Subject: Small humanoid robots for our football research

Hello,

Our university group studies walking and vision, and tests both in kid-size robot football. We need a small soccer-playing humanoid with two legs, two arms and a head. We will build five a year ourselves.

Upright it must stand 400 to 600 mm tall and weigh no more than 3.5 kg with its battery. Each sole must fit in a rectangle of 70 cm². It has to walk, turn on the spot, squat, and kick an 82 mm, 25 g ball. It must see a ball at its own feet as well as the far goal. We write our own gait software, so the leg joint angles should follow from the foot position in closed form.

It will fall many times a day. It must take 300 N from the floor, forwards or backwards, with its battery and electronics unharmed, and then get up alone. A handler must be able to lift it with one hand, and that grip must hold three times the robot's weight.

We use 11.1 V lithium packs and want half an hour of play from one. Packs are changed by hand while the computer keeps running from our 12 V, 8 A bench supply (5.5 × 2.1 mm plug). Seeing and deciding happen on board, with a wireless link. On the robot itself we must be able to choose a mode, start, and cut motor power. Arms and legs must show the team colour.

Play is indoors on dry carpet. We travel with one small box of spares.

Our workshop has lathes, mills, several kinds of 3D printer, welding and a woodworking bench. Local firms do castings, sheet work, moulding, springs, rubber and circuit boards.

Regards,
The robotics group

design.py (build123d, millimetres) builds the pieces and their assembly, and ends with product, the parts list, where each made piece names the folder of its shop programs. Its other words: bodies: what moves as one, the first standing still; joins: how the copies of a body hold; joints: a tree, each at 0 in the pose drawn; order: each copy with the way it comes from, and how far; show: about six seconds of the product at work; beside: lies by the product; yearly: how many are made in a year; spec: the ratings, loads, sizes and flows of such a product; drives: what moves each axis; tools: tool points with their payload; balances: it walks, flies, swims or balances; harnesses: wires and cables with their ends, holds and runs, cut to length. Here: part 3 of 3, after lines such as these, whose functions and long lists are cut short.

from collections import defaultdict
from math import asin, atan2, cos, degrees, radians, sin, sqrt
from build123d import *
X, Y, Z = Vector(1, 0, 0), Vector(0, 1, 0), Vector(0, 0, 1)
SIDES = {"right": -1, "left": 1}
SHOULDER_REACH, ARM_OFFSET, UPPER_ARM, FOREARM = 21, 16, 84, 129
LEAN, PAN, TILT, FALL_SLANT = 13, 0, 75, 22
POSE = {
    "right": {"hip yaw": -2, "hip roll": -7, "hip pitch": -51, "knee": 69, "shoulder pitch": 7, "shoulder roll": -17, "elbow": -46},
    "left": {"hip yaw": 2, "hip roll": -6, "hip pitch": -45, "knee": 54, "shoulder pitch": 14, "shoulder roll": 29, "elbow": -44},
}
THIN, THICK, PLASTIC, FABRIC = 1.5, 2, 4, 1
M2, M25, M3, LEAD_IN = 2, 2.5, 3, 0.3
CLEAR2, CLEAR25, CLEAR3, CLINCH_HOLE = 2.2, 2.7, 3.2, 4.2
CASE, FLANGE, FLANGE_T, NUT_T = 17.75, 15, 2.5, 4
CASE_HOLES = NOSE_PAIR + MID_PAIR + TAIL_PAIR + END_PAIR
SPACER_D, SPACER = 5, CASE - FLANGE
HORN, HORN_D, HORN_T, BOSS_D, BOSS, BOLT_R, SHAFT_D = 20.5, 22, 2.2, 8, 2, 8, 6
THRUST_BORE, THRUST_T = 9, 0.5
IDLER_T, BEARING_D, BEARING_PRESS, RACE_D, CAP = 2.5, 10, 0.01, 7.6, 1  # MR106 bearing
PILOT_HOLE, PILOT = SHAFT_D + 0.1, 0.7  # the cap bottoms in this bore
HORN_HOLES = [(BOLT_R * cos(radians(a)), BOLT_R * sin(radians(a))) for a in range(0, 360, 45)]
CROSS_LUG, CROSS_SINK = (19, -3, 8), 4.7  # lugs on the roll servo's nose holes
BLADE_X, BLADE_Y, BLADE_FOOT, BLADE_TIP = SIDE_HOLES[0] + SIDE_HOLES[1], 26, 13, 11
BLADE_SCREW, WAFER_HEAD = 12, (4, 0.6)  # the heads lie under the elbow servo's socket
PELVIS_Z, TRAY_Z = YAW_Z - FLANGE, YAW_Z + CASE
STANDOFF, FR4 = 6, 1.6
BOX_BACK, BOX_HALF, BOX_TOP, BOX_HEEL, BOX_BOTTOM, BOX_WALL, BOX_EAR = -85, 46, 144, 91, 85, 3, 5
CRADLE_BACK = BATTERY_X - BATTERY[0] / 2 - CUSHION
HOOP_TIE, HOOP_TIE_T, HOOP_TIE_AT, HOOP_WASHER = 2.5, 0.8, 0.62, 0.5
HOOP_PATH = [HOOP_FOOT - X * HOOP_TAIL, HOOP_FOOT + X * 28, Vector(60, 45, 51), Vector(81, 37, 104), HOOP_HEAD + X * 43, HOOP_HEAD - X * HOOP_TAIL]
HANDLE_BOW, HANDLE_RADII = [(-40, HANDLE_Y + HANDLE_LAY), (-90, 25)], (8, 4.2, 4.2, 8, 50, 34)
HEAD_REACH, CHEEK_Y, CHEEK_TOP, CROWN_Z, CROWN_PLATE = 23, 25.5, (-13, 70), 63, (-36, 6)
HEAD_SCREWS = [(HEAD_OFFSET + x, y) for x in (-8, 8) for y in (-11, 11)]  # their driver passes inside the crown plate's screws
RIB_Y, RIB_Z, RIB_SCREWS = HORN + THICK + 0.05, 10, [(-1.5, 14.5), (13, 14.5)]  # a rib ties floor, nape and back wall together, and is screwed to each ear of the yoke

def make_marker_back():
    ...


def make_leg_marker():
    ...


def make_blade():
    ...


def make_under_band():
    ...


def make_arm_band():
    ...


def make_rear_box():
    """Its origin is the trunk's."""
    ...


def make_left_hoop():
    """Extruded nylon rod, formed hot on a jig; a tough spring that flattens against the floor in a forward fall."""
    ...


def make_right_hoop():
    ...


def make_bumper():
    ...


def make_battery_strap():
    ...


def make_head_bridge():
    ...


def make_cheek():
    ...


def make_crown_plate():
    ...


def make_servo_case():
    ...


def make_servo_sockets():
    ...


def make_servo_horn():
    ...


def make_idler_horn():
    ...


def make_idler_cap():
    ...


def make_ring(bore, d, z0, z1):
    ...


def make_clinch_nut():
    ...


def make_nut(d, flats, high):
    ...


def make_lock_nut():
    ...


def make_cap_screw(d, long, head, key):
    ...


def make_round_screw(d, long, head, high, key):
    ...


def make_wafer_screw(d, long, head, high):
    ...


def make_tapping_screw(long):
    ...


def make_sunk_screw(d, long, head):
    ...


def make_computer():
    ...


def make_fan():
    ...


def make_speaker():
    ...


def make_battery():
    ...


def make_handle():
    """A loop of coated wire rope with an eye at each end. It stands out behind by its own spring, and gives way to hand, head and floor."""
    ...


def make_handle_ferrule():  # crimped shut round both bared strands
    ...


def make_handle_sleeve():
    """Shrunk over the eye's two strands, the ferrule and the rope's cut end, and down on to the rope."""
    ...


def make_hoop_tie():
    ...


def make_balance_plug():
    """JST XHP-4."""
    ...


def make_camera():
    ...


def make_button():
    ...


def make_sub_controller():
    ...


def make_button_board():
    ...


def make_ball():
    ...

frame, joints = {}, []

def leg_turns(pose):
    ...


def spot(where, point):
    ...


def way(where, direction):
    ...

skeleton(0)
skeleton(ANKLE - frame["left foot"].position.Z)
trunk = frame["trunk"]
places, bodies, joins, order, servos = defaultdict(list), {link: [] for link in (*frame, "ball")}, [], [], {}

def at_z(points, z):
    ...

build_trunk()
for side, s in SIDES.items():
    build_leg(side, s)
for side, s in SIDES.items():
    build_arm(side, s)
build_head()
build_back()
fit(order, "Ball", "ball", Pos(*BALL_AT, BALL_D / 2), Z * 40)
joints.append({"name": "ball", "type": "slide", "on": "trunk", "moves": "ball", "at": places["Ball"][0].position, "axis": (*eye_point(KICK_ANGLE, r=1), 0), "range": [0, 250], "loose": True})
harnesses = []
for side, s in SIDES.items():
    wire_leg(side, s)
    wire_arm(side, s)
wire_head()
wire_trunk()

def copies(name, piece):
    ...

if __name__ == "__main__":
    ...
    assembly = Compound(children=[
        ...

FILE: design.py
        *copies("Marker back", make_marker_back()),  # Marker back
        *copies("Leg marker", make_leg_marker()),  # Leg marker
        *copies("Under band", make_under_band()),  # Under band
        *copies("Arm band", make_arm_band()),  # Arm band
        *copies("Battery strap", make_battery_strap()),  # Battery strap
        *copies("Blade", make_blade()),  # Blade
        *copies("Cheek", make_cheek()),  # Cheek
        *copies("Crown plate", make_crown_plate()),  # Crown plate
        *copies("Head bridge", make_head_bridge()),  # Head bridge
        *copies("Rear box", make_rear_box()),  # Rear box
        *copies("Left hoop", make_left_hoop()),  # Left hoop
        *copies("Right hoop", make_right_hoop()),  # Right hoop
        *copies("Bumper", make_bumper()),  # Bumper
        *copies("Sub-controller", make_sub_controller()),  # Sub-controller
        *copies("Button board", make_button_board()),  # Button board
        *copies("Servo case", make_servo_case()),  # Servo case
        *copies("Servo sockets", make_servo_sockets()),  # Servo sockets
        *copies("Servo horn", make_servo_horn()),  # Servo horn
        *copies("Thrust ring", make_ring(THRUST_BORE, HORN_D, 0, THRUST_T)),  # Thrust ring
        *copies("Idler horn", make_idler_horn()),  # Idler horn
        *copies("Idler cap", make_idler_cap()),  # Idler cap
        *copies("Computer", make_computer()),  # Computer
        *copies("Fan", make_fan()),  # Fan
        *copies("Speaker", make_speaker()),  # Speaker
        *copies("Battery", make_battery()),  # Battery
        *copies("Camera", make_camera()),  # Camera
        *copies("Clinch nut", make_clinch_nut()),  # Clinch nut
        *copies("Bearing outer ring", make_ring(RACE_D + 0.1, BEARING_D, -IDLER_T, 0)),  # Bearing outer ring
        *copies("Bearing inner ring", make_ring(SHAFT_D, RACE_D, -IDLER_T, 0)),  # Bearing inner ring
        *copies("Spacer", make_ring(CLEAR25, SPACER_D, 0, SPACER)),  # Spacer
        *copies("Handle", make_handle()),  # Handle
        *copies("Handle ferrule", make_handle_ferrule()),  # Handle ferrule
        *copies("Handle sleeve", make_handle_sleeve()),  # Handle sleeve
        *copies("Hoop tie", make_hoop_tie()),  # Hoop tie
        *copies("Computer standoff", make_ring(M3, CLINCH_HOLE, 0, STANDOFF)),  # Computer standoff
        *copies("Board standoff", make_ring(M25, CLINCH_HOLE, 0, STANDOFF)),  # Board standoff
        *copies("Blue button", make_button()),  # Blue button
        *copies("White button", make_button()),  # White button
        *copies("Green button", make_button()),  # Green button
        *copies("Horn screw", make_cap_screw(M2, 4, 3.8, 1.5)),  # Horn screw
        *copies("Short horn screw", make_cap_screw(M2, 3, 3.8, 1.5)),  # Short horn screw
        *copies("Long cap screw", make_cap_screw(M2, 10, 3.8, 1.5)),  # Long cap screw
        *copies("Blade screw", make_wafer_screw(M2, BLADE_SCREW, *WAFER_HEAD)),  # Blade screw
        *copies("Hoop foot screw", make_round_screw(M25, 12, 4.7, 1.4, 1.5)),  # Hoop foot screw
        *copies("Centre screw", make_cap_screw(M25, 8, 4.5, 2)),  # Centre screw
        *copies("Computer screw", make_cap_screw(M3, 6, 5.5, 2.5)),  # Computer screw
        *copies("Short frame screw", make_round_screw(M25, 5, 4.7, 1.4, 1.5)),  # Short frame screw
        *copies("Frame screw", make_round_screw(M25, 6, 4.7, 1.4, 1.5)),  # Frame screw
        *copies("Long frame screw", make_round_screw(M25, 8, 4.7, 1.4, 1.5)),  # Long frame screw
        *copies("Hoop washer", make_ring(CLEAR25, 6, 0, HOOP_WASHER)),  # Hoop washer
        *copies("Lock nut", make_lock_nut()),  # Lock nut
        *copies("Sunk screw", make_sunk_screw(M2, 6, 4.48)),  # Sunk screw
        *copies("Sunk frame screw", make_sunk_screw(M25, 8, CROSS_SINK)),  # Sunk frame screw
        *copies("Hoop top screw", make_round_screw(M25, 8, 4.7, 1.4, 1.5)),  # Hoop top screw
        *copies("Tapping screw", make_tapping_screw(6.5)),  # Tapping screw
        *copies("Long tapping screw", make_tapping_screw(9.5)),  # Long tapping screw
        *copies("Small nut", make_nut(M2, 4, 1.6)),  # Small nut
        *copies("Frame nut", make_nut(M25, 5, 2)),  # Frame nut
        *copies("Balance plug", make_balance_plug()),  # Balance plug
        *copies("Ball", make_ball()),  # Ball
    ])


def made(material, finish, *names):
    return {name: {"folder": name.lower().replace(" ", "_").replace("-", "_"), "material": material, "finish": finish} for name in names}


def tapped(d, points, along):
    return [{"male": False, "d": d, "pitch": {M2: 0.4, M25: 0.45}[d], "from": Vector(p), "to": Vector(p) + along} for p in points]


TAPS = {"Head yoke": tapped(M2, at_z(HEAD_SCREWS, -HEAD_REACH), Z * THICK)
        + [t for s in (-1, 1) for t in tapped(M2, [(x, s * (HORN + THICK), -z) for x, z in RIB_SCREWS], -Y * s * THICK)]}
SERVO = "Dynamixel MX-28T servo 12 V 1.4 A with HN07-N101 horn: coreless motor, 193:1 spur gears, 12-bit magnetic encoder"
PACK = "lithium-polymer battery pack 3S 11.1 V 2200 mAh 25C with XT60 and balance leads"
BEARING = "ball bearing MR106 6 x 10 x 2.5"

pieces = {
    **made("aluminium 5052-H32", "aluminium", "Pelvis", "Chest tray", "Chest frame", "Breast plate", "Board carrier", "Roll yoke", "Cross frame", "Idler frame", "Side frame",
           "End frame", "Thigh", "Shin", "Left sole", "Right sole", "Shoulder yoke", "Elbow yoke", "Head yoke"),
    **made("aluminium 6061-T6", "aluminium", "Idler seat"),
    **made("aluminium 6063-T6", "aluminium", "Toe tube"),
    **made("rubber", "black rubber", "Tread", "Toe face", "Breast pad", "Bumper"),
    **made("foam", "black foam", "Battery pad", "Battery stop", "Battery liner", "Battery cushion"),
    **made("fabric", "#1c1c1e fabric", "Marker back", "Battery strap"),
    **made("fabric", "#d0186c fabric", "Leg marker", "Arm band"),
    **made("fabric", "#22a0cc fabric", "Under band"),
    **made("acetal (POM)", "white plastic", "Blade", "Cheek"),
    **made("PA6", "white plastic", "Left hoop", "Right hoop"),
    **made("acrylic", "black plastic", "Crown plate"),
    **made("ABS", "white plastic", "Head bridge"),
    **made("ABS", "#cfcac0 plastic", "Rear box"),
    **made("FR4", "green plastic", "Sub-controller", "Button board"),
    "Servo case": {"bought": SERVO, "finish": "black plastic", "material": "PA6-GF30", "grams": 66,
                   "threads": [t for s in (-1, 1) for t in tapped(M25, at_z(CASE_HOLES, s * FLANGE), -Z * s * NUT_T)] + tapped(M25, [(0, 0, PILOT - CASE)], Z * 6)},
    "Servo sockets": {"bought": SERVO, "finish": "#e8e0c8 plastic", "material": "PA6", "grams": 1},
    "Servo horn": {"bought": SERVO, "finish": "aluminium", "material": "aluminium 6061-T6", "grams": 5,
                   "threads": tapped(M2, at_z(HORN_HOLES, HORN), -Z * HORN_T) + tapped(M25, [(0, 0, HORN + BOSS)], -Z * 10)},
    "Thrust ring": {"bought": SERVO, "finish": "white plastic", "material": "acetal (POM)", "grams": 0.2},
    "Idler horn": {"bought": "Robotis HN07-I101 idler horn", "finish": "aluminium", "material": "aluminium 6061-T6", "grams": 2, "threads": tapped(M2, at_z(HORN_HOLES, 0), -Z * IDLER_T)},
    "Idler cap": {"bought": "Robotis HN07-I101 idler cap", "finish": "aluminium", "material": "aluminium 6061-T6", "grams": 0.3},
    "Bearing outer ring": {"bought": BEARING, "finish": "steel", "material": "bearing steel 100Cr6", "grams": 0.4},
    "Bearing inner ring": {"bought": BEARING, "finish": "steel", "material": "bearing steel 100Cr6", "grams": 0.2},
    "Spacer": {"bought": "Robotis MX-28 spacer ring", "finish": "black plastic", "material": "PA6-GF30", "grams": 0.1},
    "Sunk frame screw": {"bought": "countersunk socket screw M2.5 x 8, small head 4.7", "finish": "blackened steel", "material": "bolt steel 23MnB4", "grams": 0.3,
                         "threads": [{"male": True, "d": M25, "pitch": 0.45, "from": (0, 0, (M25 - CROSS_SINK) / 2), "to": (0, 0, -8)}]},
    "Blade screw": {"bought": "ultra-low-head socket screw M2 x 12, head 4 x 0.6", "finish": "blackened steel", "material": "bolt steel 23MnB4", "grams": 0.3,
                    "threads": [{"male": True, "d": M2, "pitch": 0.4, "from": (0, 0, 0), "to": (0, 0, -BLADE_SCREW)}]},
    "Computer": {"bought": "single-board computer 12 V 8 W with unregulated input 8 to 15 V, Atom 1.6 GHz, 1 GB, 4 GB flash, WLAN, 96 x 90, with heat sink", "finish": "black paint", "material": "aluminium 6063-T6", "grams": 170},
    "Fan": {"bought": "fan 25 x 25 x 6, 12 V 0.6 W", "finish": "black plastic", "material": "PBT-GF30", "grams": 5},
    "Speaker": {"bought": "speaker 20 mm, 8 ohm 0.5 W", "finish": "black plastic", "material": "ABS", "grams": 3},
    "Balance plug": {"bought": PACK, "finish": "#e8e0c8 plastic", "material": "PA6", "grams": 0.4},
    "Battery": {"bought": PACK, "finish": "#2a5a8c plastic", "material": "PVC", "grams": 185},
    "Camera": {"bought": "Logitech C920 USB camera with stereo microphones, 5 V 1.2 W, without its clip", "finish": "#38383a plastic", "material": "ABS", "grams": 60},
    **{f"{name} button": {"bought": f"tactile switch 6 x 6 with {name.lower()} cap, 12 V 50 mA", "finish": f"{colour} plastic", "material": "PA6", "grams": 0.6}
       for name, colour in (("Blue", "#2890c8"), ("White", "white"), ("Green", "#28b090"))},
    "Ball": {"bought": "orange plastic match ball, 82 mm", "finish": "#f04a10 plastic", "material": "HDPE", "grams": 25, "prop": True},
    "Handle": {"bought": "steel wire rope 7 x 19, 2 mm, coated to 4 mm in blue PVC", "finish": "#1c78c4 plastic", "material": "spring steel", "grams": 10, "flexible": True},
    "Handle ferrule": {"bought": "aluminium double crimp ferrule for 2 mm rope", "finish": "aluminium", "material": "aluminium 5052-H32", "grams": 0.5},
    "Hoop tie": {"bought": "nylon cable tie 2.5 x 100, cut off", "finish": "white plastic", "material": "PA6", "grams": 0.1},
    "Handle sleeve": {"bought": "heat-shrink sleeve 12/3, adhesive-lined", "finish": "black rubber", "material": "rubber", "grams": 0.7},

    **{name: {"bought": size} for name, size in (
        ("Horn screw", "ISO4762 M2x4"), ("Long cap screw", "ISO4762 M2x10"), ("Centre screw", "ISO4762 M2.5x8"), ("Computer screw", "ISO4762 M3x6"),
        ("Short frame screw", "ISO7380 M2.5x5"), ("Frame screw", "ISO7380 M2.5x6"), ("Long frame screw", "ISO7380 M2.5x8"), ("Short horn screw", "ISO4762 M2x3"), ("Lock nut", "ISO10511 M2.5"),
        ("Hoop foot screw", "ISO7380 M2.5x12"), ("Hoop washer", "ISO7089 M2.5"),
        ("Sunk screw", "ISO10642 M2x6"), ("Hoop top screw", "ISO7380 M2.5x8"), ("Tapping screw", "TAPPING 2.2x6.5"), ("Long tapping screw", "TAPPING 2.2x9.5"),
        ("Small nut", "ISO4032 M2"), ("Frame nut", "ISO4032 M2.5"), ("Clinch nut", "CLINCH M2.5"), ("Computer standoff", "STANDOFF M3x6"), ("Board standoff", "STANDOFF M2.5x6"))},
}
for name, threads in TAPS.items():
    pieces[name]["threads"] = threads


def stance(seconds, pan, tilt, right, left, swing, ball=0):
    move = {"neck pan": pan - PAN, "head tilt": tilt - TILT, "ball": ball}
    for (side, s), leg in zip(SIDES.items(), (right, left)):
        drawn = leg_turns(POSE[side])
        angles = leg_turns({**POSE[side], **dict(zip(POSE[side], leg))})
        move.update({f"{side} {name}": round(angles[name] - drawn[name], 1) for name in drawn})
        move.update({f"{side} shoulder pitch": -s * swing, f"{side} shoulder roll": s * abs(swing) / 2, f"{side} elbow": -abs(swing)})
    return {"move": move, "seconds": seconds}


show = [
    stance(0.7, 60, -15, (), (), 0),
    stance(1.0, -60, -15, (), (), 0),
    stance(0.5, -20, 55, (), (), 0),
    stance(0.7, -20, 55, (-6, -12, -30, 74), (), -25),
    stance(0.35, -20, 50, (-20, 2, -67, 24), (), 25),
    stance(0.9, -20, 20, (-20, 2, -76, 16), (), 40, 250),
    stance(0.7, -10, 30, (), (), 0, 250),
    stance(0.5, 0, 45, (), (12, 4, -66, 92), -25, 250),
    stance(0.6, PAN, TILT, (), (), 0, 250),
]

# Three times its weight on the handle or on a foot; the elbow's stall torque at a blade's tip, and the tilt servo's at the crown and on both cheeks;
# a fall of 300 N forward on both hoops, or backward on the bumper, which meets the floor at a slant, and then on the rear box's heel
LOADS = [
    {"on": "Handle-1", "newtons": 85, "way": way(places["Handle"][0], -X), "at": spot(places["Handle"][0], (HANDLE_BOW[-1][0], 0, 0))},
    {"on": "Left sole-1", "newtons": 85, "way": Z, "at": places["Left sole"][0].position},
    {"on": "Left hoop-1", "newtons": 150, "way": way(trunk, -X), "at": spot(trunk, HOOP_PATH[3])},
    {"on": "Blade-1", "newtons": 19, "way": way(places["Blade"][0], X), "at": spot(places["Blade"][0], (0, BLADE_Y, -FOREARM))},
    {"on": "Rear box-1", "newtons": 300, "way": way(trunk, X), "at": spot(trunk, (BOX_BACK, 0, BOX_HEEL + 2))},
    {"on": "Pelvis-1", "newtons": 300, "way": way(trunk * Rot(0, -FALL_SLANT, 0), X), "at": spot(trunk, (CRADLE_BACK - THIN, 0, PELVIS_Z + THIN))},
    {"on": "Crown plate-1", "newtons": 40, "way": way(frame["head"], -X), "at": spot(frame["head"], (CROWN_PLATE[1], 0, CROWN_Z + THICK / 2))},
    {"on": "Cheek-1", "newtons": 60, "way": way(trunk, -X), "at": spot(frame["head"], (CHEEK_TOP[0], -CHEEK_Y - PLASTIC / 2, CHEEK_TOP[1]))},
]

product = {
    "name": "Kid-size soccer humanoid robot",
    "yearly": 5,
    "pieces": pieces,
    "bodies": bodies,
    "joins": joins,
    "joints": joints,
    # At 12 V; 2.3 N m and 300 degrees a second at 11.1 V. On one foot the hip roll bears 1.1 N m, the knee 0.9 and the ankle roll 0.7.
    "drives": [{"joint": name, "by": [unit["case"], unit["horn"]], "rated": 0.5, "peak": 2.5, "speed": 330, "brake": False} for name, unit in servos.items()],
    "tools": [{"on": f"Toe face-{k}", "at": where.position, "payload_kg": 0.03} for k, where in enumerate(places["Toe face"], 1)],
    "balances": True,
    "harnesses": harnesses,
    "order": order,
    "beside": ["Ball-1"],
    "show": show,
    "spec": {"grams": 2900, "volts": 11.1, "run_hours": 0.5, "loads": LOADS},
}
